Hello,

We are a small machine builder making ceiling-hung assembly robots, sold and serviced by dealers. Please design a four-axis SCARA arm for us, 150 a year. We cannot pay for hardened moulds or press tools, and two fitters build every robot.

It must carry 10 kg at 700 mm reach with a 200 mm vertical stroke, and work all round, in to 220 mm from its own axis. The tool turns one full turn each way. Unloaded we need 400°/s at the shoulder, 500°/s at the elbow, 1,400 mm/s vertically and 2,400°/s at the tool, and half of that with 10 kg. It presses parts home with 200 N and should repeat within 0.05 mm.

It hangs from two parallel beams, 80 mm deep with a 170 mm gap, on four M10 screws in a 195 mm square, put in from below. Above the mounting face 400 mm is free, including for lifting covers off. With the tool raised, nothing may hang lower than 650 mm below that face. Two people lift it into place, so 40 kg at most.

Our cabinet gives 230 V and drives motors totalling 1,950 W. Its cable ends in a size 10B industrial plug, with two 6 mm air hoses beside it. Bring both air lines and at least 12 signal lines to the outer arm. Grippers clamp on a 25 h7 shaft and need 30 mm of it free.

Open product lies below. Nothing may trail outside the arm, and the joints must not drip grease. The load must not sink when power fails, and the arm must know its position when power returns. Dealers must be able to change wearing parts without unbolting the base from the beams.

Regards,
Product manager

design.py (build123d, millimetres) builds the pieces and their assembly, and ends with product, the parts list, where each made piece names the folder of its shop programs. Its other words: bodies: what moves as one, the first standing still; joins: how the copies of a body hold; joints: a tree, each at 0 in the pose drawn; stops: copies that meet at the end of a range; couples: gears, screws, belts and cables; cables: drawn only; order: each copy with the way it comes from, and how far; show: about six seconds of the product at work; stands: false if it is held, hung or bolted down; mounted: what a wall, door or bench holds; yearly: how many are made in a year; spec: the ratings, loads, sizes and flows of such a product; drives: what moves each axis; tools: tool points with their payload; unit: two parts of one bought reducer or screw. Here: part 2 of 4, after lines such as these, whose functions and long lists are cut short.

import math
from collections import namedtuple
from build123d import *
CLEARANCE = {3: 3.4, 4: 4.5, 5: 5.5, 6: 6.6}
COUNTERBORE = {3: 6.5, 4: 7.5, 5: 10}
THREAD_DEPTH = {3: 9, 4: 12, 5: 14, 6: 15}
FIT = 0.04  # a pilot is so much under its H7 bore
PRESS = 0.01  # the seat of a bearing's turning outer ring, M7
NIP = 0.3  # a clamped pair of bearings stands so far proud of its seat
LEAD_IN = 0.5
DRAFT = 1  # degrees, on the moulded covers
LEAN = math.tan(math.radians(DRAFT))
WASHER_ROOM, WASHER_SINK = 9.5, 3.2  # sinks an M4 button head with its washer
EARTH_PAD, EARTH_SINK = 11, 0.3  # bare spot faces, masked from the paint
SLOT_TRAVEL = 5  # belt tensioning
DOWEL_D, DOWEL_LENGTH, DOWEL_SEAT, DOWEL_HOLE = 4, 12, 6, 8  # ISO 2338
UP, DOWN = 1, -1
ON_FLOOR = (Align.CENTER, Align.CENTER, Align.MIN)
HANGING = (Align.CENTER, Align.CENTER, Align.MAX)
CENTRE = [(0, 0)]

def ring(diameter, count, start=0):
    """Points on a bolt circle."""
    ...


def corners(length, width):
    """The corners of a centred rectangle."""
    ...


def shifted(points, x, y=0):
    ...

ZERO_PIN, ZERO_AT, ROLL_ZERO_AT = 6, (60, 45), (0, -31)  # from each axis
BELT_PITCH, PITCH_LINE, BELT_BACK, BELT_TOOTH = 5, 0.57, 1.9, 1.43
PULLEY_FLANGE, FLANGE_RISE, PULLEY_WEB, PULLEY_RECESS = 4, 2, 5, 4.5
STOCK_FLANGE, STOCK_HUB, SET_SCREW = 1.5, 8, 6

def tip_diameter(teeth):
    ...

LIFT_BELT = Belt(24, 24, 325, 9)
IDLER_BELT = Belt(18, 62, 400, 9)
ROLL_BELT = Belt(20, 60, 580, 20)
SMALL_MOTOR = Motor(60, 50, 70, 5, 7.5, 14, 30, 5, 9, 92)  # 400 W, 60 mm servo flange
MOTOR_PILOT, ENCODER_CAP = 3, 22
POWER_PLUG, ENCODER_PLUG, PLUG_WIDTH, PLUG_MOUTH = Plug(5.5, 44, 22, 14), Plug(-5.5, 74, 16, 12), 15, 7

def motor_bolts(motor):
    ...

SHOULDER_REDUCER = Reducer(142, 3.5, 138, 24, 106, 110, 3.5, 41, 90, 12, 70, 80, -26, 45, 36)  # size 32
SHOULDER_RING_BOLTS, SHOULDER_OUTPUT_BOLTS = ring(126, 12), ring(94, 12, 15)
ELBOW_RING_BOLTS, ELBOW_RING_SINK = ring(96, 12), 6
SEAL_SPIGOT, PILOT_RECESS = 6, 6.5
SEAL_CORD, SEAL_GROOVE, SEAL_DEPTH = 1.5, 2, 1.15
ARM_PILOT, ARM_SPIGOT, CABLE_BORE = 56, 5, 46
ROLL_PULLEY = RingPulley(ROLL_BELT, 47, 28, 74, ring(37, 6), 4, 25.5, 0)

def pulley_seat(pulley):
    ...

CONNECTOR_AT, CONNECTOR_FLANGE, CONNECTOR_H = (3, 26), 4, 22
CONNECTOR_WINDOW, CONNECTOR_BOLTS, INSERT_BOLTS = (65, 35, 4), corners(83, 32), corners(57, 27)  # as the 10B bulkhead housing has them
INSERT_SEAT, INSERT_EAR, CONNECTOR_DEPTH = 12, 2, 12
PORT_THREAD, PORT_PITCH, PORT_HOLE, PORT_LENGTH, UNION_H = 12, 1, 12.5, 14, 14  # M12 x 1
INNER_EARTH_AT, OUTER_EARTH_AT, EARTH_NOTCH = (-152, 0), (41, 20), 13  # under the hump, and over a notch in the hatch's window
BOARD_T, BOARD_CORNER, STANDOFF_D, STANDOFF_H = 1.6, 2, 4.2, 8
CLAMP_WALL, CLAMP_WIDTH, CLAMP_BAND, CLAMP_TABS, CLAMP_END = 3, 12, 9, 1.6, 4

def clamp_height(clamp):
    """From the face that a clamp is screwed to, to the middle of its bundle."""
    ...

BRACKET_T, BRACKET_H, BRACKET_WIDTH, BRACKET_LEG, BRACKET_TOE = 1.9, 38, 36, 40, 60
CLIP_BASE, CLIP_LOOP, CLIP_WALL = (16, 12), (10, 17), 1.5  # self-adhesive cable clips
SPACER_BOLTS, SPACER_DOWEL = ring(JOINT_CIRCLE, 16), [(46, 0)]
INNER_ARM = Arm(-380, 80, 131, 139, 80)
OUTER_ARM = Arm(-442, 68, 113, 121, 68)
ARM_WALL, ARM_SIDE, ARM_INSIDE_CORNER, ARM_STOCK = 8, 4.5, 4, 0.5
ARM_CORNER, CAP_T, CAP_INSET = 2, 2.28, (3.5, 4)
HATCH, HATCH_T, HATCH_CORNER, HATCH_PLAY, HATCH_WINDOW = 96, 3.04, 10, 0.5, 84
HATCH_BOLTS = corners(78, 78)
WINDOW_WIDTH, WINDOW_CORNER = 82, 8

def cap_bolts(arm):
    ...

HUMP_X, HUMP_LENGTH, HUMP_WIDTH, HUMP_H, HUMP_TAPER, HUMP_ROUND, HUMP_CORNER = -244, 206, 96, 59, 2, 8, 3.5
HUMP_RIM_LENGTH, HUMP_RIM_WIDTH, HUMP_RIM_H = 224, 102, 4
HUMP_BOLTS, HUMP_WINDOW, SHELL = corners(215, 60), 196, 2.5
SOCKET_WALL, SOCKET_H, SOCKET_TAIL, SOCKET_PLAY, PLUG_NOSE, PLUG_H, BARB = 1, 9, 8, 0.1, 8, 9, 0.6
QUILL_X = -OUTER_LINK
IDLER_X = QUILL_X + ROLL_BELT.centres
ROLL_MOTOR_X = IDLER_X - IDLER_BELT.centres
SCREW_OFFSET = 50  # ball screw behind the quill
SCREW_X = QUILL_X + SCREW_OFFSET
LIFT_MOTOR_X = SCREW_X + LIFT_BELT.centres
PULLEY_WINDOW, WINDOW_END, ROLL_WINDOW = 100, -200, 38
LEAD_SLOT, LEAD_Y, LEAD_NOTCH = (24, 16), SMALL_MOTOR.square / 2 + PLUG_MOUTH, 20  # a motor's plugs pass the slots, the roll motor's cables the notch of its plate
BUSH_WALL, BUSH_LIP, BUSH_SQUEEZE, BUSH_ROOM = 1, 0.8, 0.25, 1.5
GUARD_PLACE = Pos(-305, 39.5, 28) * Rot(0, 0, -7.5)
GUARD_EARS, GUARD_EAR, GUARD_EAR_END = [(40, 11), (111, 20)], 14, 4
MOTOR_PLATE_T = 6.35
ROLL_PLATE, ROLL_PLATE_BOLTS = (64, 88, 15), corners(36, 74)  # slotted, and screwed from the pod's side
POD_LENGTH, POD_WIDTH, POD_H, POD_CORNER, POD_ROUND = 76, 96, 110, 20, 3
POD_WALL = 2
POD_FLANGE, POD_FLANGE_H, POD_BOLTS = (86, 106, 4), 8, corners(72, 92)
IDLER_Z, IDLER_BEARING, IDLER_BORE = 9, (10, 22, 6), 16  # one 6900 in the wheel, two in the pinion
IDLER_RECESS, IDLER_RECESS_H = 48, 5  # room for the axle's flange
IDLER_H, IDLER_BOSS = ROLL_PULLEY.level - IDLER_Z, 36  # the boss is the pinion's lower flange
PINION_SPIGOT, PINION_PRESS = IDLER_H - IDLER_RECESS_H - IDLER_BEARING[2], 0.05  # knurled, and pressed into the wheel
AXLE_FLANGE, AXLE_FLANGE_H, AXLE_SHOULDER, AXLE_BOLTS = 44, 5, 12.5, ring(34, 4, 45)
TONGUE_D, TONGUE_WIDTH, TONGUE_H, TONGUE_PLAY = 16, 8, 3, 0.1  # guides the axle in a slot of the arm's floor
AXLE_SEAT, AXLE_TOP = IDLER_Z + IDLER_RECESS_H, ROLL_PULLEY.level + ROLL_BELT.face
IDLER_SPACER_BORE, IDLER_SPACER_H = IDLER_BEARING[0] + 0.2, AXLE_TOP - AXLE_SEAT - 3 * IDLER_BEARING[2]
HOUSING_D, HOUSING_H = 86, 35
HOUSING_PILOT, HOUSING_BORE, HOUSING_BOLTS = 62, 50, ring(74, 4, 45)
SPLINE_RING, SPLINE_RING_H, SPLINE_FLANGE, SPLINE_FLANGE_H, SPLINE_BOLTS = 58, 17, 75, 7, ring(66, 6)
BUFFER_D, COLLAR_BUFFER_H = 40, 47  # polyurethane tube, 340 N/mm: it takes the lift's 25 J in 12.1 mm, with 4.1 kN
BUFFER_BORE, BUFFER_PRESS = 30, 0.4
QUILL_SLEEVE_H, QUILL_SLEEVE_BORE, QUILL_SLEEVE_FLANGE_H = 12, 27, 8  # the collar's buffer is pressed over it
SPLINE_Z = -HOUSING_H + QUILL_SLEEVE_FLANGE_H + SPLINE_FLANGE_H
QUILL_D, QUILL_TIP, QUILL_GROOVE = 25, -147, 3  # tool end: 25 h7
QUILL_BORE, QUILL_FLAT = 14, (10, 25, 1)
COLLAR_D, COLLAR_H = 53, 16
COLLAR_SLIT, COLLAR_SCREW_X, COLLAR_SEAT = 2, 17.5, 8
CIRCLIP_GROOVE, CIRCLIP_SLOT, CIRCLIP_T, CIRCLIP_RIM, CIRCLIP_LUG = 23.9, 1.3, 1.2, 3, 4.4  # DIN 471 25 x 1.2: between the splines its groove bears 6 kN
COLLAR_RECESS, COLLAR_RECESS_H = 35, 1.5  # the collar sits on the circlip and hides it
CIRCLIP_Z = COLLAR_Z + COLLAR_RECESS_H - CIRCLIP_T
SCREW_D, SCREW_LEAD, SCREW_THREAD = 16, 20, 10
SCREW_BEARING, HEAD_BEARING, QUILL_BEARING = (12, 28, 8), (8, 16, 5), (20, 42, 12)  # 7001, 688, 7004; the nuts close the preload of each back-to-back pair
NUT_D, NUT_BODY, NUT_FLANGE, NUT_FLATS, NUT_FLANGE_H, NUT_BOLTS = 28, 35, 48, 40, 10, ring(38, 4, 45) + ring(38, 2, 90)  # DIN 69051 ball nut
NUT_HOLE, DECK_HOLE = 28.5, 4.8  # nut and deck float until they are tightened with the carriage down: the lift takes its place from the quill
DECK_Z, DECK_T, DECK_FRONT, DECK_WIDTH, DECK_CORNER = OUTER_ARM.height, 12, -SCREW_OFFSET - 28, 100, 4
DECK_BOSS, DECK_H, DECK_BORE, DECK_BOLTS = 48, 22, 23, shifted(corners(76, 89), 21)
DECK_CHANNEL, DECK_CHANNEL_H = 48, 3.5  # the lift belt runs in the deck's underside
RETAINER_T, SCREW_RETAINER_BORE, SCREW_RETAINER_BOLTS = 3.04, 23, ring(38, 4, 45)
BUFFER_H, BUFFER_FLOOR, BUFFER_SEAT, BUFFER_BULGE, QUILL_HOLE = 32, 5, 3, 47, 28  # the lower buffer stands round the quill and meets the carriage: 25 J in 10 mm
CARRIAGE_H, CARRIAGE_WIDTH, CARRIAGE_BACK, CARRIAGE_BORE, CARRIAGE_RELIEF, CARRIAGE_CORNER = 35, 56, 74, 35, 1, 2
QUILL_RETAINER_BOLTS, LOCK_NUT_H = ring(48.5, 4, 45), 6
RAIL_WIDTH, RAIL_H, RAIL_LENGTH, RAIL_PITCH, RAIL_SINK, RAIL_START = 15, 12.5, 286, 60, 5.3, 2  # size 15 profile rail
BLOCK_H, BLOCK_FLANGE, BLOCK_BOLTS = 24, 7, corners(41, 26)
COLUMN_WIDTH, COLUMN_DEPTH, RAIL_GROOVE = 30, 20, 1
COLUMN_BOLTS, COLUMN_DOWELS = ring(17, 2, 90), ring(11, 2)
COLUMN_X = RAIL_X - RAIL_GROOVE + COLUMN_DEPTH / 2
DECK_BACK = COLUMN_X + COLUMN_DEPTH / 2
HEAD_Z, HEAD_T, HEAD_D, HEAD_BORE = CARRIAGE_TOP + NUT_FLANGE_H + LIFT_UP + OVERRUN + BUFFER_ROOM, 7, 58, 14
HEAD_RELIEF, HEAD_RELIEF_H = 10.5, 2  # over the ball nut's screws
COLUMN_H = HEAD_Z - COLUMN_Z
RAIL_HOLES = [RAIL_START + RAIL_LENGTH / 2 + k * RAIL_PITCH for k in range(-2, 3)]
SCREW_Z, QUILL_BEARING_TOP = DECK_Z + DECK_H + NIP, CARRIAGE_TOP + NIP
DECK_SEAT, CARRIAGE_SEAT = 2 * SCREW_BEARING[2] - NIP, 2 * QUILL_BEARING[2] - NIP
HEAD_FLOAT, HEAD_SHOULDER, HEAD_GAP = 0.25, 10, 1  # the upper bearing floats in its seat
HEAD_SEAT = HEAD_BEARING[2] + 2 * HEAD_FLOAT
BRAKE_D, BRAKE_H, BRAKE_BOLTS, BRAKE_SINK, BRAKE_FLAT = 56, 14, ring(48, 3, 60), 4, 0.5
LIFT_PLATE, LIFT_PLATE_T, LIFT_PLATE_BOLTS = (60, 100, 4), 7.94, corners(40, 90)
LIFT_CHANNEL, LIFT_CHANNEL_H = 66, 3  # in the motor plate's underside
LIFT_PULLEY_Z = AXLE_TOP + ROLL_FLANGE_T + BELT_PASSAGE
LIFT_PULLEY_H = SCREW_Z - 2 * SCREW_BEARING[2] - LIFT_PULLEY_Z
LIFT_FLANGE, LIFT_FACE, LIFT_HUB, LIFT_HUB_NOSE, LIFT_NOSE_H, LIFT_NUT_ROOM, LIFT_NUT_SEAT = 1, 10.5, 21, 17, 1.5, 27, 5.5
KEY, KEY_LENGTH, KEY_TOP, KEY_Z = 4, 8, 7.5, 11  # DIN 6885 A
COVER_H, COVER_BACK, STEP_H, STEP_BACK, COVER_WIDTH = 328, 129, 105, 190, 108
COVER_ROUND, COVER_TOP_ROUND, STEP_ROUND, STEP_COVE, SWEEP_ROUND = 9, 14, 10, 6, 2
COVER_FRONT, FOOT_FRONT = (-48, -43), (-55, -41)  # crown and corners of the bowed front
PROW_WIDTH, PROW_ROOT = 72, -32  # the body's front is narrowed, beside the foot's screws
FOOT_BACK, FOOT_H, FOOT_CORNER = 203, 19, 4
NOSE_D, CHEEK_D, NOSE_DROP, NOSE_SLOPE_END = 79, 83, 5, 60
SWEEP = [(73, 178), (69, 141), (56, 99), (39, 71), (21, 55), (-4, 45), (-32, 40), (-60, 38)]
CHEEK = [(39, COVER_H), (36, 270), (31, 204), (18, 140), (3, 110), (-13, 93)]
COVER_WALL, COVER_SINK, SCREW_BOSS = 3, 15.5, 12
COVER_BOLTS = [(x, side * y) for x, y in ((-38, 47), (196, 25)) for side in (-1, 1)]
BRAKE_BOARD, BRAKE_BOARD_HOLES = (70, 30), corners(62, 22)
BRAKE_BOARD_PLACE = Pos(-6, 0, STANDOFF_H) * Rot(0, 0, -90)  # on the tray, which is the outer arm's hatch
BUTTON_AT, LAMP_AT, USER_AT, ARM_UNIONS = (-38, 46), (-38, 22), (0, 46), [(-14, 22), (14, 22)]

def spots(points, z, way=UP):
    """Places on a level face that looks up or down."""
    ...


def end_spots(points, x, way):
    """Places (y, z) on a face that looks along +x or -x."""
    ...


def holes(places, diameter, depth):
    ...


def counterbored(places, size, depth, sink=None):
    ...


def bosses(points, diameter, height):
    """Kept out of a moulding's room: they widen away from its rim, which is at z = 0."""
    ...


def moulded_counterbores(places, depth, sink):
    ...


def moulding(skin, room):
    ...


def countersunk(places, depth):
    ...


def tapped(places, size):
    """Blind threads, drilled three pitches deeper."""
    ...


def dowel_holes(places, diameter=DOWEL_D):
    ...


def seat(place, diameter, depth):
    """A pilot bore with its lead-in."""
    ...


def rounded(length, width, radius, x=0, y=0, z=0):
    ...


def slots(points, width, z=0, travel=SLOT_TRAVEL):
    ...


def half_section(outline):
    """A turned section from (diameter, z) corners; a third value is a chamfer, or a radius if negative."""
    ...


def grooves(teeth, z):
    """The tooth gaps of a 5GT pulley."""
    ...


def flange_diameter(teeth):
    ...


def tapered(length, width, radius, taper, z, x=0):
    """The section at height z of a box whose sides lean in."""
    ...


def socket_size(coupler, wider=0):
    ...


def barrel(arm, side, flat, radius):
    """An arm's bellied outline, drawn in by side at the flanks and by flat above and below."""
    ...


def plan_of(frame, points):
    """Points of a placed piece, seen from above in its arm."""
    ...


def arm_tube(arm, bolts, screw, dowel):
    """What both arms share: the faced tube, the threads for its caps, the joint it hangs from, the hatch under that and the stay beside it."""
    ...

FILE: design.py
def belt_window():
    return rounded(WINDOW_END - QUILL_X, WINDOW_WIDTH - 2, WINDOW_CORNER, (QUILL_X + WINDOW_END) / 2, z=OUTER_ARM.height)


def lead_slot(x=0, wider=0):
    return slots([(x, LEAD_Y)], LEAD_SLOT[1] + 2 * wider, travel=LEAD_SLOT[0] - LEAD_SLOT[1])


def lead_bay():
    """Room for the lift motor's cable bush, wherever the belt is tight."""
    return slots([(LIFT_MOTOR_X, LEAD_Y)], LEAD_SLOT[1] + 2 * BUSH_ROOM, OUTER_ARM.height, LEAD_SLOT[0] - LEAD_SLOT[1] + SLOT_TRAVEL)


def tongue_slot():
    return slots([(IDLER_X, 0)], TONGUE_WIDTH + TONGUE_PLAY, travel=TONGUE_D + SLOT_TRAVEL)


OUTER_TOP_M4 = shifted(DECK_BOLTS, SCREW_X) + shifted(LIFT_PLATE_BOLTS, LIFT_MOTOR_X) + shifted(COVER_BOLTS, QUILL_X) + [OUTER_EARTH_AT]
OUTER_FLOOR_M4 = shifted(POD_BOLTS + ROLL_PLATE_BOLTS, ROLL_MOTOR_X)
OUTER_AXLE_SLOTS = shifted(AXLE_BOLTS, IDLER_X)
GUARD_SCREWS = spots(plan_of(GUARD_PLACE, GUARD_EARS), OUTER_ARM.height)
OUTER_EARTH = spots([OUTER_EARTH_AT], OUTER_ARM.height - ARM_WALL, DOWN)


def make_outer_arm():
    tube, top = arm_tube(OUTER_ARM, SPACER_BOLTS, 5, SPACER_DOWEL), OUTER_ARM.height
    with BuildPart() as arm:
        add(tube)
        extrude(belt_window(), -ARM_WALL, mode=Mode.SUBTRACT)
        extrude(lead_bay(), -ARM_WALL, mode=Mode.SUBTRACT)
        holes(spots([(QUILL_X, 0)], top), PULLEY_WINDOW, ARM_WALL)
        holes(spots(OUTER_TOP_M4, top), 4, ARM_WALL)
        countersunk(GUARD_SCREWS, ARM_WALL)
        seat(spots([(QUILL_X, 0)], 0, DOWN)[0], HOUSING_PILOT, ARM_WALL)
        holes(spots(shifted(HOUSING_BOLTS, QUILL_X), ARM_WALL), CLEARANCE[5], ARM_WALL)
        holes(spots([(ROLL_MOTOR_X, 0)], ARM_WALL), ROLL_WINDOW, ARM_WALL)
        extrude(lead_slot(ROLL_MOTOR_X), ARM_WALL, mode=Mode.SUBTRACT)
        extrude(tongue_slot(), ARM_WALL, mode=Mode.SUBTRACT)
        extrude(slots(OUTER_AXLE_SLOTS, CLEARANCE[4]), ARM_WALL, mode=Mode.SUBTRACT)
        extrude(slots(OUTER_AXLE_SLOTS, WASHER_ROOM), WASHER_SINK, mode=Mode.SUBTRACT)
        holes(spots(OUTER_FLOOR_M4, ARM_WALL), 4, ARM_WALL)
        holes(spots([OUTER_EARTH_AT], ARM_WALL), EARTH_NOTCH, ARM_WALL)
        holes(OUTER_EARTH, EARTH_PAD, EARTH_SINK)
    return arm.part


def end_cap(arm, ports=()):
    outline = barrel(arm, 0, 0, ARM_CORNER)
    with BuildPart() as cap:
        extrude(outline, CAP_T)
        holes(spots(cap_bolts(arm), CAP_T), CLEARANCE[3], CAP_T)
        if ports:
            holes(spots(ports, CAP_T), PORT_HOLE, CAP_T)
    return cap.part


def make_inner_cap():
    return end_cap(INNER_ARM)


def make_front_cap():
    return end_cap(OUTER_ARM)


def make_port_cap():
    return end_cap(OUTER_ARM, [BUTTON_AT, LAMP_AT, USER_AT, *ARM_UNIONS])


def make_hatch():
    with BuildPart() as hatch:
        extrude(rounded(HATCH, HATCH, HATCH_CORNER), HATCH_T)
        countersunk(spots(HATCH_BOLTS, 0, DOWN), HATCH_T)
    return hatch.part


def hump_body(wall):
    """Its top edges are well rounded, and meet in mitres over tight corners."""
    sharp, soft = ([tapered(HUMP_LENGTH - 2 * wall, HUMP_WIDTH - 2 * wall, corner, HUMP_TAPER, z) for z in (0, HUMP_H - wall)] for corner in (0, HUMP_CORNER - wall))
    with BuildPart() as body:
        loft(sharp, ruled=True)
        fillet(body.faces().sort_by(Axis.Z)[-1].edges(), HUMP_ROUND - wall)
        loft(soft, ruled=True, mode=Mode.INTERSECT)
    return body.part


def hump_skin():
    outside = hump_body(0)
    with BuildPart() as skin:
        add(outside)
        extrude(rounded(HUMP_RIM_LENGTH, HUMP_RIM_WIDTH, HUMP_RIM_H), HUMP_RIM_H, taper=HUMP_TAPER)
        countersunk(spots(HUMP_BOLTS, HUMP_RIM_H), HUMP_RIM_H)
    return skin.part


def make_hump():
    return moulding(hump_skin(), hump_body(SHELL))


TRAY_STANDOFFS = [BRAKE_BOARD_PLACE * place for place in spots(BRAKE_BOARD_HOLES, HATCH_T - STANDOFF_H)]


def make_board_tray():
    """The outer arm's hatch. It carries the brake board, and comes down with it on the leads' slack to be plugged."""
    hatch = make_hatch()
    with BuildPart() as tray:
        add(hatch)
        holes(TRAY_STANDOFFS, STANDOFF_D, HATCH_T)
    return tray.part


# ================================================================ roll drive
def motor_plate(size, thickness):
    with BuildPart() as plate:
        extrude(rounded(*size), thickness)
        holes(spots(CENTRE, thickness), SMALL_MOTOR.pilot + 0.5, thickness)
        holes(spots(motor_bolts(SMALL_MOTOR), thickness), SMALL_MOTOR.screw, thickness)
    return plate.part


def make_roll_motor_plate():
    blank, notch = motor_plate(ROLL_PLATE, MOTOR_PLATE_T), rounded(LEAD_NOTCH, ROLL_PLATE[1], 4, y=(SMALL_MOTOR.square + ROLL_PLATE[1]) / 2)
    with BuildPart() as plate:
        add(blank)
        extrude(notch, MOTOR_PLATE_T, mode=Mode.SUBTRACT)
        extrude(slots(ROLL_PLATE_BOLTS, CLEARANCE[4]), MOTOR_PLATE_T, mode=Mode.SUBTRACT)
    return plate.part


def lift_plate_blank():
    blank = motor_plate(LIFT_PLATE, LIFT_PLATE_T)
    with BuildPart() as plate:
        add(blank)
        extrude(lead_slot(), LIFT_PLATE_T, mode=Mode.SUBTRACT)
    return plate.part


def lift_channel():
    return rounded(LIFT_PLATE[0] + 16, LIFT_CHANNEL, 7)


def make_lift_motor_plate():
    blank = lift_plate_blank()
    with BuildPart() as plate:
        add(blank)
        extrude(lift_channel(), LIFT_CHANNEL_H, mode=Mode.SUBTRACT)
        extrude(slots(LIFT_PLATE_BOLTS, CLEARANCE[4]), LIFT_PLATE_T, mode=Mode.SUBTRACT)
    return plate.part


def pod_body(wall):
    with BuildPart() as body:
        extrude(Plane.XY.rotated((180, 0, 0)) * rounded(POD_LENGTH - 2 * wall, POD_WIDTH - 2 * wall, POD_CORNER - wall), POD_H - wall, taper=DRAFT)
        fillet(body.faces().sort_by(Axis.Z)[0].edges(), POD_ROUND - wall)
        extrude(Plane.XY.rotated((180, 0, 0)) * rounded(*(size - k * wall for size, k in zip(POD_FLANGE, (2, 2, 1)))), POD_FLANGE_H - wall, taper=DRAFT)
        if wall:
            bosses(POD_BOLTS, SCREW_BOSS, -POD_FLANGE_H)
        else:
            moulded_counterbores(spots(POD_BOLTS, -POD_FLANGE_H, DOWN), POD_FLANGE_H, 4.5)
    return body.part


def make_pod():
    return moulding(pod_body(0), pod_body(POD_WALL))


IDLER_STEP, IDLER_RACE = PULLEY_FLANGE + IDLER_BELT.face, IDLER_BEARING[1] - PRESS


def idler_section():
    wheel, flange = tip_diameter(IDLER_BELT.driven), flange_diameter(IDLER_BELT.driven)
    return half_section([
        (IDLER_RACE, IDLER_RECESS_H, LEAD_IN), (IDLER_RECESS, IDLER_RECESS_H), (IDLER_RECESS, 0, LEAD_IN), (flange, 0, LEAD_IN), (flange, PULLEY_FLANGE),
        (wheel, PULLEY_FLANGE), (wheel, IDLER_STEP), (IDLER_BOSS, IDLER_STEP), (IDLER_BOSS, IDLER_H, LEAD_IN), (IDLER_RACE, IDLER_H, LEAD_IN)])


def make_idler():
    with BuildPart() as idler:
        revolve(idler_section(), Axis.Z)
        extrude(grooves(IDLER_BELT.driven, PULLEY_FLANGE), IDLER_BELT.face, mode=Mode.SUBTRACT)
    return idler.part


def pinion_section():
    tips, spigot, top = tip_diameter(ROLL_BELT.driver), IDLER_RACE + PINION_PRESS, ROLL_BELT.face
    shoulder = top - 2 * IDLER_BEARING[2]
    return half_section([
        (IDLER_BORE, -PINION_SPIGOT), (spigot, -PINION_SPIGOT, LEAD_IN), (spigot, 0), (tips, 0), (tips, top),
        (IDLER_RACE, top, LEAD_IN), (IDLER_RACE, shoulder), (IDLER_BORE, shoulder)])


def make_idler_pinion():
    with BuildPart() as pinion:
        revolve(pinion_section(), Axis.Z)
        extrude(grooves(ROLL_BELT.driver, 0), ROLL_BELT.face, mode=Mode.SUBTRACT)
    return pinion.part


AXLE_FOOT, AXLE_END, AXLE_FLANGE_TOP = ARM_WALL - TONGUE_H, AXLE_TOP - NIP, ARM_WALL + AXLE_FLANGE_H


def axle_section():
    journal = IDLER_BEARING[0]
    return half_section([
        (0, AXLE_FOOT), (TONGUE_D, AXLE_FOOT, LEAD_IN), (TONGUE_D, ARM_WALL), (AXLE_FLANGE, ARM_WALL, LEAD_IN), (AXLE_FLANGE, AXLE_FLANGE_TOP),
        (AXLE_SHOULDER, AXLE_FLANGE_TOP), (AXLE_SHOULDER, AXLE_SEAT), (journal, AXLE_SEAT), (journal, AXLE_END, LEAD_IN), (0, AXLE_END)])


def tongue_flats():
    """What is milled away on each side of the axle's tongue."""
    with BuildSketch(Plane.XY.offset(AXLE_FOOT)) as flats:
        with Locations(*ring(2 * TONGUE_WIDTH, 2, 90)):
            RectangleRounded(TONGUE_D + 8, TONGUE_WIDTH, 3.5)
    return flats.sketch


def make_idler_axle():
    with BuildPart() as axle:
        revolve(axle_section(), Axis.Z)
        extrude(tongue_flats(), TONGUE_H, mode=Mode.SUBTRACT)
        tapped(spots(CENTRE, AXLE_END), 6)
        holes(spots(AXLE_BOLTS, AXLE_FLANGE_TOP), 4, AXLE_FLANGE_H)
    return axle.part


def idler_spacer_section():
    return half_section([(IDLER_SPACER_BORE, 0), (AXLE_SHOULDER, 0), (AXLE_SHOULDER, IDLER_SPACER_H), (IDLER_SPACER_BORE, IDLER_SPACER_H)])


def make_idler_spacer():
    with BuildPart() as spacer:
        revolve(idler_spacer_section(), Axis.Z)
    return spacer.part


def housing_section():
    ring_top = SPLINE_Z + SPLINE_RING_H + LEAD_IN
    return half_section([
        (SPLINE_FLANGE, -HOUSING_H, LEAD_IN), (HOUSING_D, -HOUSING_H, 1), (HOUSING_D, 0, LEAD_IN), (HOUSING_PILOT - FIT, 0),
        (HOUSING_PILOT - FIT, ARM_SPIGOT, LEAD_IN), (HOUSING_BORE, ARM_SPIGOT), (HOUSING_BORE, ring_top),
        (SPLINE_RING, ring_top), (SPLINE_RING, SPLINE_Z, LEAD_IN), (SPLINE_FLANGE, SPLINE_Z)])


def make_quill_housing():
    with BuildPart() as housing:
        revolve(housing_section(), Axis.Z)
        tapped(spots(HOUSING_BOLTS, 0), 5)
        tapped(spots(SPLINE_BOLTS, SPLINE_Z, DOWN), 4)
    return housing.part


def quill_sleeve_section():
    flange, tube = SPLINE_FLANGE - 0.1, BUFFER_BORE + BUFFER_PRESS
    return half_section([
        (QUILL_SLEEVE_BORE, -QUILL_SLEEVE_H), (tube, -QUILL_SLEEVE_H, LEAD_IN), (tube, 0),
        (flange, 0), (flange, QUILL_SLEEVE_FLANGE_H, LEAD_IN), (QUILL_SLEEVE_BORE, QUILL_SLEEVE_FLANGE_H, LEAD_IN)])


def make_quill_sleeve():
    with BuildPart() as sleeve:
        revolve(quill_sleeve_section(), Axis.Z)
        counterbored(spots(SPLINE_BOLTS, 0, DOWN), 4, QUILL_SLEEVE_FLANGE_H)
    return sleeve.part


def collar_section():
    """The bore's lower edge stays sharp, to bear on the circlip close to its groove."""
    return half_section([(QUILL_D, COLLAR_RECESS_H), (COLLAR_RECESS, COLLAR_RECESS_H), (COLLAR_RECESS, 0, LEAD_IN), (COLLAR_D, 0, 1), (COLLAR_D, COLLAR_H, 1), (QUILL_D, COLLAR_H, LEAD_IN)])


COLLAR_SCREW = Pos(COLLAR_SCREW_X, -COLLAR_SEAT, COLLAR_H / 2) * Rot(90, 0, 0)


def make_stop_collar():
    with BuildPart() as collar:
        revolve(collar_section(), Axis.Z)
        Box(COLLAR_D, COLLAR_SLIT, COLLAR_H, align=(Align.MIN, Align.CENTER, Align.MIN), mode=Mode.SUBTRACT)
        holes([COLLAR_SCREW * Pos(0, 0, COLLAR_D)], COUNTERBORE[5], COLLAR_D)
        holes([COLLAR_SCREW], CLEARANCE[5], COLLAR_SEAT)
        holes([COLLAR_SCREW], 5, COLLAR_D)
    return collar.part


# ================================================================ lift
def deck_outline():
    return rounded(DECK_BACK - DECK_FRONT, DECK_WIDTH, DECK_CORNER, (DECK_BACK + DECK_FRONT) / 2)


def deck_channel():
    """Round at the ball screw, and open at the back."""
    return rounded(DECK_BACK + DECK_CHANNEL, DECK_CHANNEL, DECK_CHANNEL / 2 - 1, DECK_BACK / 2)


DECK_QUILL, DECK_ZERO = [(-SCREW_OFFSET, 0)], shifted([ROLL_ZERO_AT], -SCREW_OFFSET)


def make_lift_deck():
    with BuildPart() as deck:
        extrude(deck_outline(), DECK_T)
        Cylinder(DECK_BOSS / 2, DECK_H, align=ON_FLOOR)
        seat(Pos(0, 0, DECK_H), SCREW_BEARING[1], DECK_SEAT)
        holes(spots(CENTRE, DECK_H), DECK_BORE, DECK_H)
        tapped(spots(SCREW_RETAINER_BOLTS, DECK_H), 3)
        holes(spots(DECK_QUILL, DECK_T), BUFFER_BULGE, DECK_T - BUFFER_FLOOR - BUFFER_SEAT)
        holes(spots(DECK_QUILL, DECK_T), BUFFER_D - BUFFER_PRESS, DECK_T - BUFFER_FLOOR)
        holes(spots(DECK_QUILL, DECK_T), QUILL_HOLE, DECK_T)
        holes(spots(DECK_ZERO, DECK_T), ZERO_PIN, DECK_T)
        holes(spots(DECK_BOLTS, DECK_T), DECK_HOLE, DECK_T)
        holes(spots(shifted(COLUMN_BOLTS, COLUMN_X), DECK_T), CLEARANCE[6], DECK_T)
        holes(spots(shifted(COLUMN_DOWELS, COLUMN_X), DECK_T), DOWEL_D, DECK_T)
        extrude(deck_channel(), DECK_CHANNEL_H, mode=Mode.SUBTRACT)
    return deck.part


RAIL_SEAT = RAIL_WIDTH + 0.05


def make_column():
    with BuildPart() as column:
        Box(COLUMN_DEPTH, COLUMN_WIDTH, COLUMN_H, align=ON_FLOOR)
        with Locations((-COLUMN_DEPTH / 2, 0, 0)):
            Box(2 * RAIL_GROOVE, RAIL_SEAT, COLUMN_H, align=ON_FLOOR, mode=Mode.SUBTRACT)
        tapped(end_spots([(0, z) for z in RAIL_HOLES], RAIL_GROOVE - COLUMN_DEPTH / 2, -1), 4)
        tapped(spots(COLUMN_BOLTS, 0, DOWN), 6)
        dowel_holes(spots(COLUMN_DOWELS, 0, DOWN))
        tapped(spots(COLUMN_BOLTS, COLUMN_H), 5)
    return column.part


def head_outline():
    with BuildSketch() as outline:
        Circle(HEAD_D / 2)
        Rectangle(DECK_BACK, COLUMN_WIDTH, align=(Align.MIN, Align.CENTER))
        fillet(outline.vertices().group_by(Axis.X)[-2], 10)
        fillet(outline.vertices().group_by(Axis.X)[-1], 2)
    return outline.sketch


def make_lift_head():
    with BuildPart() as head:
        extrude(head_outline(), HEAD_T)
        seat(Pos(0, 0, HEAD_T), HEAD_BEARING[1], HEAD_SEAT)
        holes(spots(CENTRE, HEAD_T), HEAD_BORE, HEAD_T)
        holes(spots(BRAKE_BOLTS, HEAD_T), 3, HEAD_T)
        holes(spots(NUT_BOLTS, 0, DOWN), HEAD_RELIEF, HEAD_RELIEF_H)
        holes(spots(shifted(COLUMN_BOLTS, COLUMN_X), HEAD_T), CLEARANCE[5], HEAD_T)
    return head.part


def carriage_outline():
    with BuildSketch() as outline:
        Circle(CARRIAGE_WIDTH / 2)
        Rectangle(CARRIAGE_BACK, CARRIAGE_WIDTH, align=(Align.MIN, Align.CENTER))
        fillet(outline.vertices().group_by(Axis.X)[-1], CARRIAGE_CORNER)
    return outline.sketch


CARRIAGE_BOLTS = shifted(BLOCK_BOLTS, 0, CARRIAGE_H / 2)


def make_carriage():
    with BuildPart() as carriage:
        extrude(carriage_outline(), CARRIAGE_H)
        seat(Pos(0, 0, CARRIAGE_H), QUILL_BEARING[1], CARRIAGE_SEAT)
        holes(spots(CENTRE, CARRIAGE_H), CARRIAGE_BORE, CARRIAGE_SEAT + CARRIAGE_RELIEF)
        holes(spots(CENTRE, CARRIAGE_H), QUILL_HOLE, CARRIAGE_H)
        tapped(spots(QUILL_RETAINER_BOLTS, CARRIAGE_H), 3)
        holes(spots([(SCREW_OFFSET, 0)], CARRIAGE_H), NUT_HOLE, CARRIAGE_H)
        tapped(spots(shifted(NUT_BOLTS, SCREW_OFFSET), CARRIAGE_H), 5)
        tapped(end_spots(CARRIAGE_BOLTS, CARRIAGE_BACK, 1), 4)
    return carriage.part


def flat_ring(outside, bore, thickness, bolts=()):
    with BuildPart() as plate:
        Cylinder(outside / 2, thickness, align=ON_FLOOR)
        holes(spots(CENTRE, thickness), bore, thickness)
        if bolts:
            holes(spots(bolts, thickness), CLEARANCE[3], thickness)
    return plate.part


def make_screw_retainer():
    blank = flat_ring(DECK_BOSS, SCREW_RETAINER_BORE, RETAINER_T)
    with BuildPart() as retainer:
        add(blank)
        countersunk(spots(SCREW_RETAINER_BOLTS, RETAINER_T), RETAINER_T)
    return retainer.part


def make_quill_retainer():
    return flat_ring(CARRIAGE_WIDTH + 2, CARRIAGE_BORE, RETAINER_T, QUILL_RETAINER_BOLTS)


def make_buffer():
    return flat_ring(BUFFER_D, BUFFER_BORE, BUFFER_H)


def make_collar_buffer():
    return flat_ring(BUFFER_D, BUFFER_BORE, COLLAR_BUFFER_H)


def lift_pulley_section():
    tips, flange, bore = tip_diameter(LIFT_BELT.driven), flange_diameter(LIFT_BELT.driven), SCREW_BEARING[0]
    back, nose = LIFT_FLANGE + LIFT_FACE, LIFT_PULLEY_H - LIFT_NOSE_H
    return half_section([
        (LIFT_NUT_ROOM, 0, LEAD_IN), (flange, 0, 0.3), (flange, LIFT_FLANGE), (tips, LIFT_FLANGE), (tips, back, LEAD_IN), (LIFT_HUB, back), (LIFT_HUB, nose, LEAD_IN),
        (LIFT_HUB_NOSE, nose), (LIFT_HUB_NOSE, LIFT_PULLEY_H), (bore, LIFT_PULLEY_H), (bore, LIFT_NUT_SEAT), (LIFT_NUT_ROOM, LIFT_NUT_SEAT)])


KEYWAY_TOP = KEY_TOP + 0.2


def make_lift_pulley():
    with BuildPart() as pulley:
        revolve(lift_pulley_section(), Axis.Z)
        extrude(grooves(LIFT_BELT.driven, LIFT_FLANGE), LIFT_FACE, mode=Mode.SUBTRACT)
        Box(KEYWAY_TOP, KEY, LIFT_PULLEY_H, align=(Align.MIN, Align.CENTER, Align.MIN), mode=Mode.SUBTRACT)
    return pulley.part


# ================================================================ quill cover
def bowed_plan(front, width, wall):
    """Straight sides and a bowed front, drawn in by wall."""
    crown, corner, half = front[0] + wall, front[1] + 1.2 * wall, width / 2 - wall
    with BuildSketch() as plan:
        with BuildLine():
            ThreePointArc((corner, half), (crown, 0), (corner, -half))
            Polyline((corner, -half), (FOOT_BACK - wall, -half), (FOOT_BACK - wall, half), (corner, half))
        make_face()
        fillet(plan.vertices(), FOOT_CORNER + 0.5 - wall)
    return plan.sketch


def body_bounds(wall):
    """Gives the low front of the body its prow and its two shoulders."""
    prow = bowed_plan(COVER_FRONT, PROW_WIDTH, wall)
    shoulders = rounded(FOOT_BACK - PROW_ROOT - 2 * wall, COVER_WIDTH - 2 * wall, FOOT_CORNER + 0.5 - wall, (FOOT_BACK + PROW_ROOT) / 2)
    with BuildPart() as bounds:
        for plan in (prow, shoulders):
            extrude(plan, 3 * FOOT_H, taper=DRAFT)
        Box(FOOT_BACK, 2 * COVER_WIDTH, 2 * COVER_H, align=(Align.MIN, Align.CENTER, Align.MIN))
    return bounds.part


def drawn_in(points, wall):
    """The points of a line that falls toward the front, moved square to it into the cover."""
    points = [Vector(*p) for p in points]
    runs = [(points[min(k + 1, len(points) - 1)] - points[max(k - 1, 0)]).normalized() for k in range(len(points))]
    return [(p.X - wall * run.Y, p.Y + wall * run.X) for p, run in zip(points, runs)]


def scoop_of(line, tangents=None):
    """What lies before and above a swept line."""
    (x, z), front, top = line[0], 2 * FOOT_FRONT[0], 2 * COVER_H
    with BuildSketch(Plane.XZ) as scoop:
        with BuildLine():
            Spline(*line, tangents=tangents)
            Polyline(line[-1], (front, line[-1][1]), (front, top), (x + 1.5 * LEAN * (top - z), top), line[0])
        make_face()
    return scoop.sketch

def cover_body(wall):
    """The wide, stepped body with its swept front edge, drawn in by wall."""
    top, step, front = COVER_H - wall, STEP_H - wall, FOOT_FRONT[0]
    back, rear = (lambda z, x=x: (x - wall - LEAN * z, z) for x in (COVER_BACK, STEP_BACK))
    bounds, flanks = body_bounds(wall), rounded(3 * FOOT_BACK, COVER_WIDTH - 2 * wall, 0)
    scoop = scoop_of(drawn_in(SWEEP, wall), ((-1.5 * LEAN, -1), (-1, -0.05)))
    with BuildPart() as body:
        with BuildSketch(Plane.XZ) as side:
            Polygon((front, 0), rear(0), rear(step), back(step), back(top), (front, top), align=None)
            for (x, z), radius in ((back(top), COVER_TOP_ROUND - wall), (back(step), STEP_COVE + wall), (rear(step), STEP_ROUND - wall)):
                fillet(side.vertices().sort_by_distance((x, z, 0))[0], radius)
        extrude(amount=COVER_WIDTH, both=True)
        extrude(flanks, COVER_H + 1, taper=DRAFT, mode=Mode.INTERSECT)
        rim = [edge for side in (0, -1) for edge in body.faces().sort_by(Axis.Y)[side].edges()]
        fillet([edge for edge in rim if edge.center().Z > 1 and edge.center().X > front + 1], COVER_ROUND - wall)
        extrude(scoop, COVER_WIDTH, both=True, mode=Mode.SUBTRACT)
        if not wall:
            fillet([edge for edge in body.edges().filter_by(GeomType.BSPLINE) if edge.length > STEP_H], SWEEP_ROUND)
        add(bounds, mode=Mode.INTERSECT)
    return body.part


def cover_nose(diameter, wall):
    top, front = COVER_H - wall, -CHEEK_D / 2 - 1
    with BuildPart() as nose:
        with BuildSketch():
            Circle(diameter / 2 - wall)
            Rectangle(COVER_BACK - 2 * COVER_TOP_ROUND, diameter - 2 * wall, align=(Align.MIN, Align.CENTER))
        extrude(amount=top, taper=DRAFT)
        with BuildSketch(Plane.XZ):
            Polygon((NOSE_SLOPE_END, top), (front, top), (front, top - NOSE_DROP), align=None)
        extrude(amount=CHEEK_D, both=True, mode=Mode.SUBTRACT)
    return nose.part


def cover_cheek(wall):
    """The raised band between the nose and the body."""
    band, scoop = cover_nose(CHEEK_D, wall), scoop_of(drawn_in(CHEEK, wall))
    with BuildPart() as cheek:
        add(band)
        extrude(scoop, CHEEK_D, both=True, mode=Mode.SUBTRACT)
    return cheek.part


def cover_shape(wall):
    """The cover's outside, or with a wall its room."""
    solids, foot = [cover_body(wall), cover_cheek(wall), cover_nose(NOSE_D, wall)], bowed_plan(FOOT_FRONT, COVER_WIDTH, wall)
    with BuildPart() as shape:
        extrude(foot, FOOT_H - wall, taper=DRAFT)
        for solid in solids:
            add(solid)
        if wall:
            bosses(COVER_BOLTS, SCREW_BOSS, FOOT_H)
        else:
            moulded_counterbores(spots(COVER_BOLTS, FOOT_H), FOOT_H, COVER_SINK)
    return shape.part


def make_quill_cover():
    return moulding(cover_shape(0), cover_shape(COVER_WALL))


# ================================================================ bought units
RUN = 0.1  # on the diameter, between the parts of a unit


def turned(outline):
    with BuildPart() as part:
        revolve(half_section(outline), Axis.Z)
    return part.part


def motor_case(motor):
    half, cap, notch = motor.square / 2, motor.length - ENCODER_CAP, motor.square / 2 - motor_bolts(motor)[0][0] + motor.screw + 0.5
    bore, room = motor.shaft + RUN, motor.square / 2 + 1
    with BuildPart() as case:
        with BuildSketch() as flange:
            Rectangle(motor.square, motor.square)
            chamfer(flange.vertices(), 2)
        extrude(amount=-cap)
        with Locations(*spots(corners(motor.square, motor.square), -motor.flange)):
            Box(2 * notch, 2 * notch, cap, align=HANGING, mode=Mode.SUBTRACT)
        Cylinder(half - 2, motor.length, align=HANGING)
        Cylinder((motor.pilot - FIT) / 2, MOTOR_PILOT, align=ON_FLOOR)
        for plug in (POWER_PLUG, ENCODER_PLUG):
            with Locations((plug.across, half + plug.height, -plug.back)):
                Box(PLUG_WIDTH, plug.height + 6, plug.length, align=(Align.CENTER, Align.MAX, Align.MAX))
        holes(spots(motor_bolts(motor), 0), CLEARANCE[motor.screw], motor.flange)
        revolve(half_section([(0, MOTOR_PILOT), (bore, MOTOR_PILOT), (bore, -15), (room, -15), (room, 11 - cap), (bore, 11 - cap),
                              (bore, -cap - 6), (room, -cap - 6), (room, -cap - 12), (0, -cap - 12)]), Axis.Z, mode=Mode.SUBTRACT)
    return case.part


def motor_rotor(motor):
    """Shaft with its key, magnets and encoder disc."""
    cap, d, magnets = motor.length - ENCODER_CAP, motor.shaft, motor.square / 2
    with BuildPart() as rotor:
        revolve(half_section([(0, motor.shaft_length), (d, motor.shaft_length, LEAD_IN), (d, -15.1), (magnets, -15.1), (magnets, 11.1 - cap), (d, 11.1 - cap),
                              (d, -cap - 8), (magnets, -cap - 8), (magnets, -cap - 10), (0, -cap - 10)]), Axis.Z)
        with BuildSketch(Plane.YZ):
            with Locations((0, (motor.shaft_length + MOTOR_PILOT) / 2)):
                SlotOverall(motor.shaft_length - 6, motor.key, rotation=90)
        extrude(amount=motor.key_top)
    return rotor.part


def set_screw_place(motor, belt):
    return Pos(motor.key_top + SET_SCREW, 0, -belt.face / 2 - STOCK_FLANGE - STOCK_HUB / 2) * Rot(0, 90, 0)


def motor_pulley(motor, belt, flanges=2):
    """Stock pulley, keyed, with a set screw over the key; its hub is toward -z, and a single flange toward +z."""
    half, flange, hub = belt.face / 2, flange_diameter(belt.driver), 2 * (motor.key_top + SET_SCREW)
    rim, tips = half + STOCK_FLANGE, tip_diameter(belt.driver)
    hub_side = [(hub, -rim), (flange, -rim), (flange, -half), (tips, -half)] if flanges == 2 else [(hub, -half), (tips, -half, LEAD_IN)]
    with BuildPart() as pulley:
        revolve(half_section([(motor.shaft, -rim - STOCK_HUB, LEAD_IN), (hub, -rim - STOCK_HUB), *hub_side,
                              (tips, half), (flange, half), (flange, rim), (motor.shaft, rim)]), Axis.Z)
        extrude(grooves(belt.driver, -half), belt.face, mode=Mode.SUBTRACT)
        Box(motor.key_top + 0.3, motor.key, 2 * motor.shaft_length, align=(Align.MIN, Align.CENTER, Align.CENTER), mode=Mode.SUBTRACT)
        holes([set_screw_place(motor, belt)], 4, SET_SCREW)
    return pulley.part


def timing_belt(belt):
    """Round the driven pulley at the origin and the driver on +x."""
    big, small, span = tip_diameter(belt.driven) / 2, tip_diameter(belt.driver) / 2, belt.centres
    lean = math.asin((big - small) / span)
    normal, along = Vector(math.sin(lean), math.cos(lean)), Vector(math.cos(lean), -math.sin(lean))
    free = (math.sqrt(8 * big) + 2, span * math.cos(lean) - math.sqrt(8 * small) - 2)
    teeth = [normal * (big - 0.5) + along * s for s in range(math.ceil(free[0]), int(free[1]), BELT_PITCH)]
    with BuildPart() as loop:
        with BuildSketch():
            for back, mode in ((BELT_BACK, Mode.ADD), (0, Mode.SUBTRACT)):
                a, b = normal * (big + back), Vector(span, 0) + normal * (small + back)
                with BuildLine():
                    ThreePointArc(a, (-big - back, 0), (a.X, -a.Y))
                    Line((a.X, -a.Y), (b.X, -b.Y))
                    ThreePointArc((b.X, -b.Y), (span + small + back, 0), b)
                    Line(b, a)
                make_face(mode=mode)
            with Locations(*[(p.X, way * p.Y) for p in teeth for way in (1, -1)]):
                Circle(BELT_TOOTH)
        extrude(amount=belt.width / 2, both=True)
    return loop.part


def reducer_housing(unit):
    """Outer ring of the crossed-roller bearing, with the flexspline and the input cover."""
    race, gap, shaft = -unit.ring_h / 2, unit.output + RUN, unit.shaft - FIT + RUN
    with BuildPart() as housing:
        revolve(half_section([
            (shaft, unit.boss_h), (unit.boss - FIT, unit.boss_h, LEAD_IN), (unit.boss - FIT, 0), (unit.flange, 0), (unit.flange, -unit.flange_h),
            (unit.ring, -unit.flange_h), (unit.ring, -unit.ring_h, LEAD_IN), (gap, -unit.ring_h), (gap, race - 3), (gap + 6, race), (gap, race + 3), (gap, -2),
            (unit.wave + 2, -2), (unit.wave + 2, unit.wave_z), (unit.wave + RUN, unit.wave_z), (unit.wave + RUN, -2), (shaft, -2)]), Axis.Z)
        if unit == SHOULDER_REDUCER:
            holes(spots(SHOULDER_RING_BOLTS, 0), 5, THREAD_DEPTH[5])
        else:
            counterbored(spots(ELBOW_RING_BOLTS, -unit.ring_h, DOWN), 4, unit.ring_h, ELBOW_RING_SINK)
    return housing.part


def reducer_output(unit, bolts, screw):
    """Circular spline and inner ring of the crossed-roller bearing."""
    race, floor, lip, shaft = -unit.ring_h / 2, PILOT_RECESS - unit.drop, unit.lip_h - unit.drop, unit.shaft - FIT + RUN
    bevel = (unit.lip - unit.output) / 2
    with BuildPart() as output:
        revolve(half_section([
            (unit.output, -2.5), (unit.output, race + 3), (unit.output + 6, race), (unit.output, race - 3), (unit.output, lip + bevel), (unit.lip, lip),
            (unit.lip, -unit.drop), (unit.pilot, -unit.drop, LEAD_IN), (unit.pilot, floor), (shaft, floor), (shaft, unit.wave_z - RUN),
            (unit.wave + 2 + RUN, unit.wave_z - RUN), (unit.wave + 2 + RUN, -2.5)]), Axis.Z)
        holes(spots(bolts, -unit.drop, DOWN), screw, THREAD_DEPTH[screw])
    return output.part


def shaft_end(pulley):
    return spots(pulley.bolts, pulley.level + pulley_seat(pulley))


def wave_generator(unit, pulley):
    top, bottom, d = pulley.level + pulley_seat(pulley), PILOT_RECESS - unit.drop + 0.5, unit.shaft - FIT
    with BuildPart() as shaft:
        revolve(half_section([(unit.bore, bottom), (d, bottom), (d, unit.wave_z), (unit.wave, unit.wave_z), (unit.wave, -2 - RUN), (d, -2 - RUN),
                              (d, top, 0.3), (unit.bore, top)]), Axis.Z)
        holes(shaft_end(pulley), pulley.screw, THREAD_DEPTH[pulley.screw])
    return shaft.part


def make_spline_ring():
    bore, top, race = ROLL_PULLEY.seat - FIT + RUN, SPLINE_Z + SPLINE_RING_H, SPLINE_Z + 5
    with BuildPart() as outer:
        revolve(half_section([
            (bore, SPLINE_Z - SPLINE_FLANGE_H), (SPLINE_FLANGE - 0.4, SPLINE_Z - SPLINE_FLANGE_H), (SPLINE_FLANGE - 0.4, SPLINE_Z), (SPLINE_RING - FIT, SPLINE_Z),
            (SPLINE_RING - FIT, top, LEAD_IN), (bore, top), (bore, race + 3), (bore + 6, race), (bore, race - 3)]), Axis.Z)
        holes(spots(SPLINE_BOLTS, SPLINE_Z), CLEARANCE[4], SPLINE_FLANGE_H)
    return outer.part


def make_spline_nut():
    d, race, bottom, top = ROLL_PULLEY.seat - FIT, SPLINE_Z + 5, SPLINE_Z - SPLINE_FLANGE_H + 1, ROLL_PULLEY.level + pulley_seat(ROLL_PULLEY)
    with BuildPart() as nut:
        revolve(half_section([(QUILL_D + RUN, bottom), (d, bottom), (d, race - 3), (d + 6, race), (d, race + 3), (d, top, LEAD_IN), (QUILL_D + RUN, top)]), Axis.Z)
        with Locations(*spots(ring(QUILL_D, 4), top)):
            Cylinder((QUILL_GROOVE - RUN) / 2, top - bottom, align=HANGING)
        holes(shaft_end(ROLL_PULLEY), ROLL_PULLEY.screw, THREAD_DEPTH[ROLL_PULLEY.screw])
    return nut.part


QUILL_SHOULDER = QUILL_BEARING_TOP - 2 * QUILL_BEARING[2] - QUILL_TIP
QUILL_LENGTH = QUILL_BEARING_TOP + LOCK_NUT_H + 2 - QUILL_TIP


def make_quill():
    journal, (start, end, depth) = QUILL_BEARING[0], QUILL_FLAT
    groove = [(QUILL_D, CIRCLIP_Z), (CIRCLIP_GROOVE, CIRCLIP_Z), (CIRCLIP_GROOVE, CIRCLIP_Z + CIRCLIP_SLOT), (QUILL_D, CIRCLIP_Z + CIRCLIP_SLOT)]
    with BuildPart() as quill:
        revolve(half_section([(QUILL_BORE, 0), (QUILL_D, 0, LEAD_IN), *groove, (QUILL_D, QUILL_SHOULDER), (journal, QUILL_SHOULDER),
                              (journal, QUILL_LENGTH, LEAD_IN), (QUILL_BORE, QUILL_LENGTH)]), Axis.Z)
        holes(spots(ring(QUILL_D, 4), QUILL_SHOULDER), QUILL_GROOVE, QUILL_SHOULDER)
        with Locations(Rot(0, 0, 45) * Pos(QUILL_D / 2, 0, start)):
            Box(2 * depth, QUILL_D / 2, end - start, align=ON_FLOOR, mode=Mode.SUBTRACT)
    return quill.part


def make_circlip():
    root = CIRCLIP_GROOVE / 2
    with BuildPart() as circlip:
        with BuildSketch():
            with Locations((-0.5, 0)):
                Circle(root + CIRCLIP_RIM - 0.5)
            with PolarLocations(root + CIRCLIP_LUG / 2 - 0.2, 2, -15, 60):
                Circle(CIRCLIP_LUG / 2 + 0.2)
                Circle(1, mode=Mode.SUBTRACT)
            Circle(root, mode=Mode.SUBTRACT)
            Rectangle(CIRCLIP_GROOVE, CIRCLIP_RIM, align=(Align.MIN, Align.CENTER), mode=Mode.SUBTRACT)
        extrude(amount=CIRCLIP_T)
    return circlip.part


def make_lock_nut():
    with BuildPart() as nut:
        revolve(half_section([(QUILL_BEARING[0], 0), (26, 0), (32, 1.5), (32, LOCK_NUT_H), (QUILL_BEARING[0], LOCK_NUT_H)]), Axis.Z)
        with PolarLocations(16, 4):
            Box(4, 4, LOCK_NUT_H, align=ON_FLOOR, mode=Mode.SUBTRACT)
    return nut.part


SCREW_END, SCREW_JOURNAL = LIFT_PULLEY_Z - SCREW_Z, LIFT_PULLEY_Z + LIFT_NUT_SEAT + 1 - SCREW_Z
BRAKE_Z = HEAD_Z + HEAD_T
HEAD_BEARING_Z = BRAKE_Z - HEAD_SEAT + HEAD_FLOAT


def key_outline(x):
    with BuildSketch(Plane.YZ.offset(x)) as outline:
        SlotOverall(KEY_LENGTH, KEY, rotation=90)
    return outline.sketch


def make_ball_screw():
    low, high, shoulder, top = SCREW_BEARING[0], HEAD_BEARING[0], HEAD_Z - HEAD_GAP - SCREW_Z, BRAKE_Z + BRAKE_H - 2 - SCREW_Z
    with BuildPart() as screw:
        revolve(half_section([(0, SCREW_END), (SCREW_THREAD, SCREW_END, LEAD_IN), (SCREW_THREAD, SCREW_JOURNAL), (low, SCREW_JOURNAL, LEAD_IN), (low, 0), (SCREW_D, 0),
                              (SCREW_D, shoulder, LEAD_IN), (HEAD_SHOULDER, shoulder), (HEAD_SHOULDER, HEAD_BEARING_Z - SCREW_Z), (high, HEAD_BEARING_Z - SCREW_Z),
                              (high, top, LEAD_IN), (0, top)]), Axis.Z)
        extrude(Pos(0, 0, LIFT_PULLEY_Z + KEY_Z - SCREW_Z) * key_outline(KEY_TOP - KEY), KEY, mode=Mode.SUBTRACT)
        with Locations((high / 2, 0, top)):
            Box(2 * BRAKE_FLAT, high, BRAKE_H - 2, align=HANGING, mode=Mode.SUBTRACT)
    return screw.part


def make_key():
    with BuildPart() as key:
        extrude(key_outline(KEY_TOP - KEY), KEY)
    return key.part


def make_ball_nut():
    with BuildPart() as nut:
        revolve(half_section([(SCREW_D + RUN, -NUT_BODY), (NUT_D - FIT, -NUT_BODY, LEAD_IN), (NUT_D - FIT, 0), (NUT_FLANGE, 0), (NUT_FLANGE, NUT_FLANGE_H), (SCREW_D + RUN, NUT_FLANGE_H)]), Axis.Z)
        Box(NUT_FLATS, 2 * NUT_FLANGE, 4 * NUT_BODY, mode=Mode.INTERSECT)
        holes(spots(NUT_BOLTS, NUT_FLANGE_H), CLEARANCE[5], NUT_FLANGE_H)
    return nut.part


def rail_profile(gap):
    with BuildSketch() as profile:
        Rectangle(RAIL_H + gap, RAIL_WIDTH + 2 * gap, align=(Align.MAX, Align.CENTER))
        with Locations(*shifted(ring(RAIL_WIDTH, 2, 90), 4 - RAIL_H)):
            Circle(2 - gap, mode=Mode.SUBTRACT)
    return profile.sketch


def make_rail():
    with BuildPart() as rail:
        extrude(rail_profile(0), RAIL_LENGTH)
        counterbored(end_spots([(0, z - RAIL_START) for z in RAIL_HOLES], -RAIL_H, -1), 4, RAIL_H, RAIL_SINK)
    return rail.part


def make_rail_block():
    with BuildPart() as block:
        with Locations((-BLOCK_H, 0, 0)):
            Box(BLOCK_FLANGE, 52, 40, align=(Align.MIN, Align.CENTER, Align.CENTER))
        with Locations((1 - BLOCK_H, 0, 0)):
            Box(BLOCK_H - 5.5, 33, 57, align=(Align.MIN, Align.CENTER, Align.CENTER))
        extrude(rail_profile(0.03), 30, both=True, mode=Mode.SUBTRACT)
        holes(end_spots(BLOCK_BOLTS, -BLOCK_H, -1), CLEARANCE[4], BLOCK_FLANGE)
    return block.part


def make_brake():
    with BuildPart() as brake:
        revolve(half_section([(15, 0), (BRAKE_D, 0), (BRAKE_D, BRAKE_H, LEAD_IN), (14.1, BRAKE_H), (14.1, 5), (39, 5), (39, 2.9), (15, 2.9)]), Axis.Z)
        counterbored(spots(BRAKE_BOLTS, BRAKE_H), 3, BRAKE_H, BRAKE_SINK)
    return brake.part


def make_brake_disc():
    bore = HEAD_BEARING[0]
    with BuildPart() as disc:
        revolve(half_section([(bore, 1), (14, 1), (14, 2.95), (38, 2.95), (38, 4.95), (14, 4.95), (14, 11), (bore, 11)]), Axis.Z)
        with Locations((bore / 2, 0, 1)):
            Box(2 * BRAKE_FLAT, bore / 2 + 1, 10, align=ON_FLOOR)
    return disc.part


def bearing_ring(size, outer):
    bore, outside, width = size
    split = bore + 0.32 * (outside - bore)
    low, high = (split + RUN, outside) if outer else (bore, split)
    return turned([(low, 0), (high, 0, 0.3), (high, width, 0.3), (low, width)])


def make_connector():
    """10B bulkhead housing with two locking levers."""
    with BuildPart() as connector:
        extrude(rounded(93, 43, 5), CONNECTOR_FLANGE)
        extrude(rounded(73, 43, 5), CONNECTOR_H)
        extrude(rounded(*CONNECTOR_WINDOW), CONNECTOR_H, mode=Mode.SUBTRACT)
        with Locations(*INSERT_BOLTS):
            Box(9, 9, INSERT_SEAT, align=ON_FLOOR)
        holes(spots(INSERT_BOLTS, INSERT_SEAT), 3, THREAD_DEPTH[3])
        holes(spots(CONNECTOR_BOLTS, CONNECTOR_FLANGE), CLEARANCE[4], CONNECTOR_FLANGE)
        for end in (1, -1):
            for side in (1, -1):
                with BuildSketch(Plane.XZ.offset(side * 23.5)) as lever:
                    Polygon(*[(end * x, z) for x, z in ((15, 5), (48, 4), (50, 12), (46, 18), (36, 20), (29, 32), (23, 37), (19, 32), (25, 28), (25, 20), (15, 15))], align=None)
                    fillet(lever.vertices(), 1.5)
                extrude(amount=1, both=True)
                with Locations(Pos(end * 21, side * 22.5, 33) * Rot(90, 0, 0)):
                    Cylinder(3.7, 6)
            with Locations(Pos(end * 20, 0, 10) * Rot(90, 0, 0)), Locations((0, 0, 23), (0, 0, -23)):
                Cylinder(3, 5)
            with BuildSketch(Plane.XZ):
                with Locations((end * 48, 7.5), (end * 47.7, 16)):
                    Circle(2.3)
                with Locations((end * 48.5, 12)):
                    Rectangle(2, 8)
            extrude(amount=23, both=True)
            holes(end_spots([(0, 12)], end * 51, end), 5, 5)
    return connector.part


def make_connector_insert():
    """Frame with three modules: 12 power poles between two of 25 signal poles. It passes the hood's window, so the hood comes off without it."""
    face = INSERT_SEAT + INSERT_EAR
    with BuildPart() as insert:
        extrude(rounded(CONNECTOR_WINDOW[0] - 1, CONNECTOR_WINDOW[1] - 1, CONNECTOR_WINDOW[2], z=INSERT_SEAT), INSERT_EAR)
        extrude(rounded(46, CONNECTOR_WINDOW[1] - 1, 1, z=INSERT_SEAT), -INSERT_SEAT - CONNECTOR_DEPTH)
        with Locations((0, 0, face)), GridLocations(4.5, 7, 3, 4):
            Cylinder(0.8, 7, align=ON_FLOOR)
        with Locations((-15, 0, face), (15, 0, face)), GridLocations(2.6, 5, 5, 5):
            Cylinder(0.5, 7, align=ON_FLOOR)
        holes(spots(INSERT_BOLTS, face), CLEARANCE[3], INSERT_EAR)
    return insert.part


def hexagon(flats, z=0):
    with BuildSketch(Plane.XY.offset(z)) as outline:
        RegularPolygon(flats / 2, 6, major_radius=False)
    return outline.sketch


def make_air_union():
    with BuildPart() as union:
        extrude(hexagon(14), 10)
        Cylinder(5.5, UNION_H, align=ON_FLOOR)
        Cylinder(PORT_THREAD / 2, PORT_LENGTH, align=HANGING)
        holes(spots(CENTRE, UNION_H) + spots(CENTRE, -PORT_LENGTH, DOWN), 6, 11)
        holes(spots(CENTRE, UNION_H), 4, UNION_H + PORT_LENGTH)
    return union.part


def panel_part(front):
    """An M12 x 1 panel fitting: bezel, threaded body, and what stands before the bezel."""
    return turned([(0, -PORT_LENGTH), (PORT_THREAD, -PORT_LENGTH, LEAD_IN), (PORT_THREAD, 0), (16, 0), (16, 2, LEAD_IN), *front])


def make_release_button():
    return panel_part([(9, 2), (9, 5, -1), (0, 5)])


def make_lamp():
    return panel_part([(10, 2), (10, 8, -4), (0, 8)])


def make_user_socket():
    return panel_part([(12, 2), (12, 11, LEAD_IN), (10, 11), (10, 4), (0, 4)])


def make_cable_clip():
    (width, height), wall = CLIP_LOOP, CLIP_WALL
    with BuildPart() as clip:
        Box(*CLIP_BASE, wall, align=ON_FLOOR)
        Box(CLIP_BASE[0] / 3, width, height, align=ON_FLOOR)
        with Locations((0, 0, wall)):
            Box(CLIP_BASE[0], width - 2 * wall, height - 2 * wall, align=ON_FLOOR, mode=Mode.SUBTRACT)
    return clip.part


def make_clamp(clamp):
    """As drawn shut. Its screw stands at the origin, and its bundle runs along x."""
    height = clamp_height(clamp)
    with BuildPart() as clip:
        with Locations((0, CLAMP_END, 0)):
            Box(CLAMP_BAND, clamp.reach + CLAMP_END, CLAMP_TABS, align=(Align.CENTER, Align.MAX, Align.MIN))
        with Locations(Pos(0, -clamp.reach, height) * Rot(0, 90, 0)):
            Cylinder(height - 0.1, CLAMP_WIDTH)
            Cylinder(clamp.bore / 2, CLAMP_WIDTH, mode=Mode.SUBTRACT)
        holes(spots(CENTRE, CLAMP_TABS), 4.3, CLAMP_TABS)
    return clip.part


def key_section(coupler, wider=0):
    """A plug's nose: one corner is cut off, so that it goes in one way only."""
    with BuildSketch() as section:
        Rectangle(coupler.width + 2 * wider, coupler.length + 2 * wider)
        chamfer(section.vertices().sort_by_distance((-coupler.width, -coupler.length, 0))[0], 1.5)
    return section.sketch


def make_socket(coupler):
    """Two barbs hold it in the shelf, under its flange; a third takes the plug's latch."""
    (width, length), cavity = socket_size(coupler), Pos(0, 0, SOCKET_H) * key_section(coupler, SOCKET_PLAY)
    wall, under = length / 2, -BRACKET_T - SOCKET_PLAY
    with BuildPart() as socket:
        with Locations((0, 0, -SOCKET_TAIL)):
            Box(width, length, SOCKET_TAIL + SOCKET_H, align=ON_FLOOR)
        Box(*socket_size(coupler, SOCKET_WALL), SOCKET_WALL, align=ON_FLOOR)
        with BuildSketch(Plane.YZ):
            for side in (1, -1):
                Polygon((side * (wall - 0.5), under), (side * (wall + SOCKET_PLAY + BARB), under), (side * (wall - 0.5), under - 5), align=None)
            Polygon((wall - 0.5, SOCKET_H - 4), (wall + SOCKET_PLAY + BARB, SOCKET_H - 4), (wall - 0.5, SOCKET_H), align=None)
        extrude(amount=2, both=True)
        extrude(cavity, -PLUG_NOSE, mode=Mode.SUBTRACT)
    return socket.part


def make_plug(coupler):
    """Its origin is the socket's mouth. The latch is a thin arm with a hook."""
    nose, wall = key_section(coupler), socket_size(coupler)[1] / 2 + SOCKET_PLAY
    arm, hook = wall + BARB + SOCKET_PLAY, -4 - SOCKET_PLAY
    with BuildPart() as plug:
        extrude(nose, -PLUG_NOSE + SOCKET_PLAY)
        Box(coupler.width + SOCKET_WALL, coupler.length + SOCKET_WALL, PLUG_H, align=ON_FLOOR)
        with BuildSketch(Plane.YZ):
            Polygon((0, PLUG_H), (0, PLUG_H - 2), (arm, PLUG_H - 2), (arm, hook), (wall, hook), (arm, hook - 2), (arm + 0.8, hook - 2), (arm + 0.8, PLUG_H), align=None)
        extrude(amount=2, both=True)
    return plug.part


def make_o_ring(reducer):
    with BuildPart() as seal:
        Torus((reducer.pilot - 2.5 + SEAL_CORD) / 2, SEAL_CORD / 2)
    return seal.part


CELL_D, CELL_LENGTH, CELL_Z, CLIP_T, CLIP_GRIP = 14.3, 50, 11, 0.8, 0.2


def make_battery():
    return turned([(0, -CELL_LENGTH / 2), (CELL_D, -CELL_LENGTH / 2, LEAD_IN), (CELL_D, CELL_LENGTH / 2, LEAD_IN), (0, CELL_LENGTH / 2)])
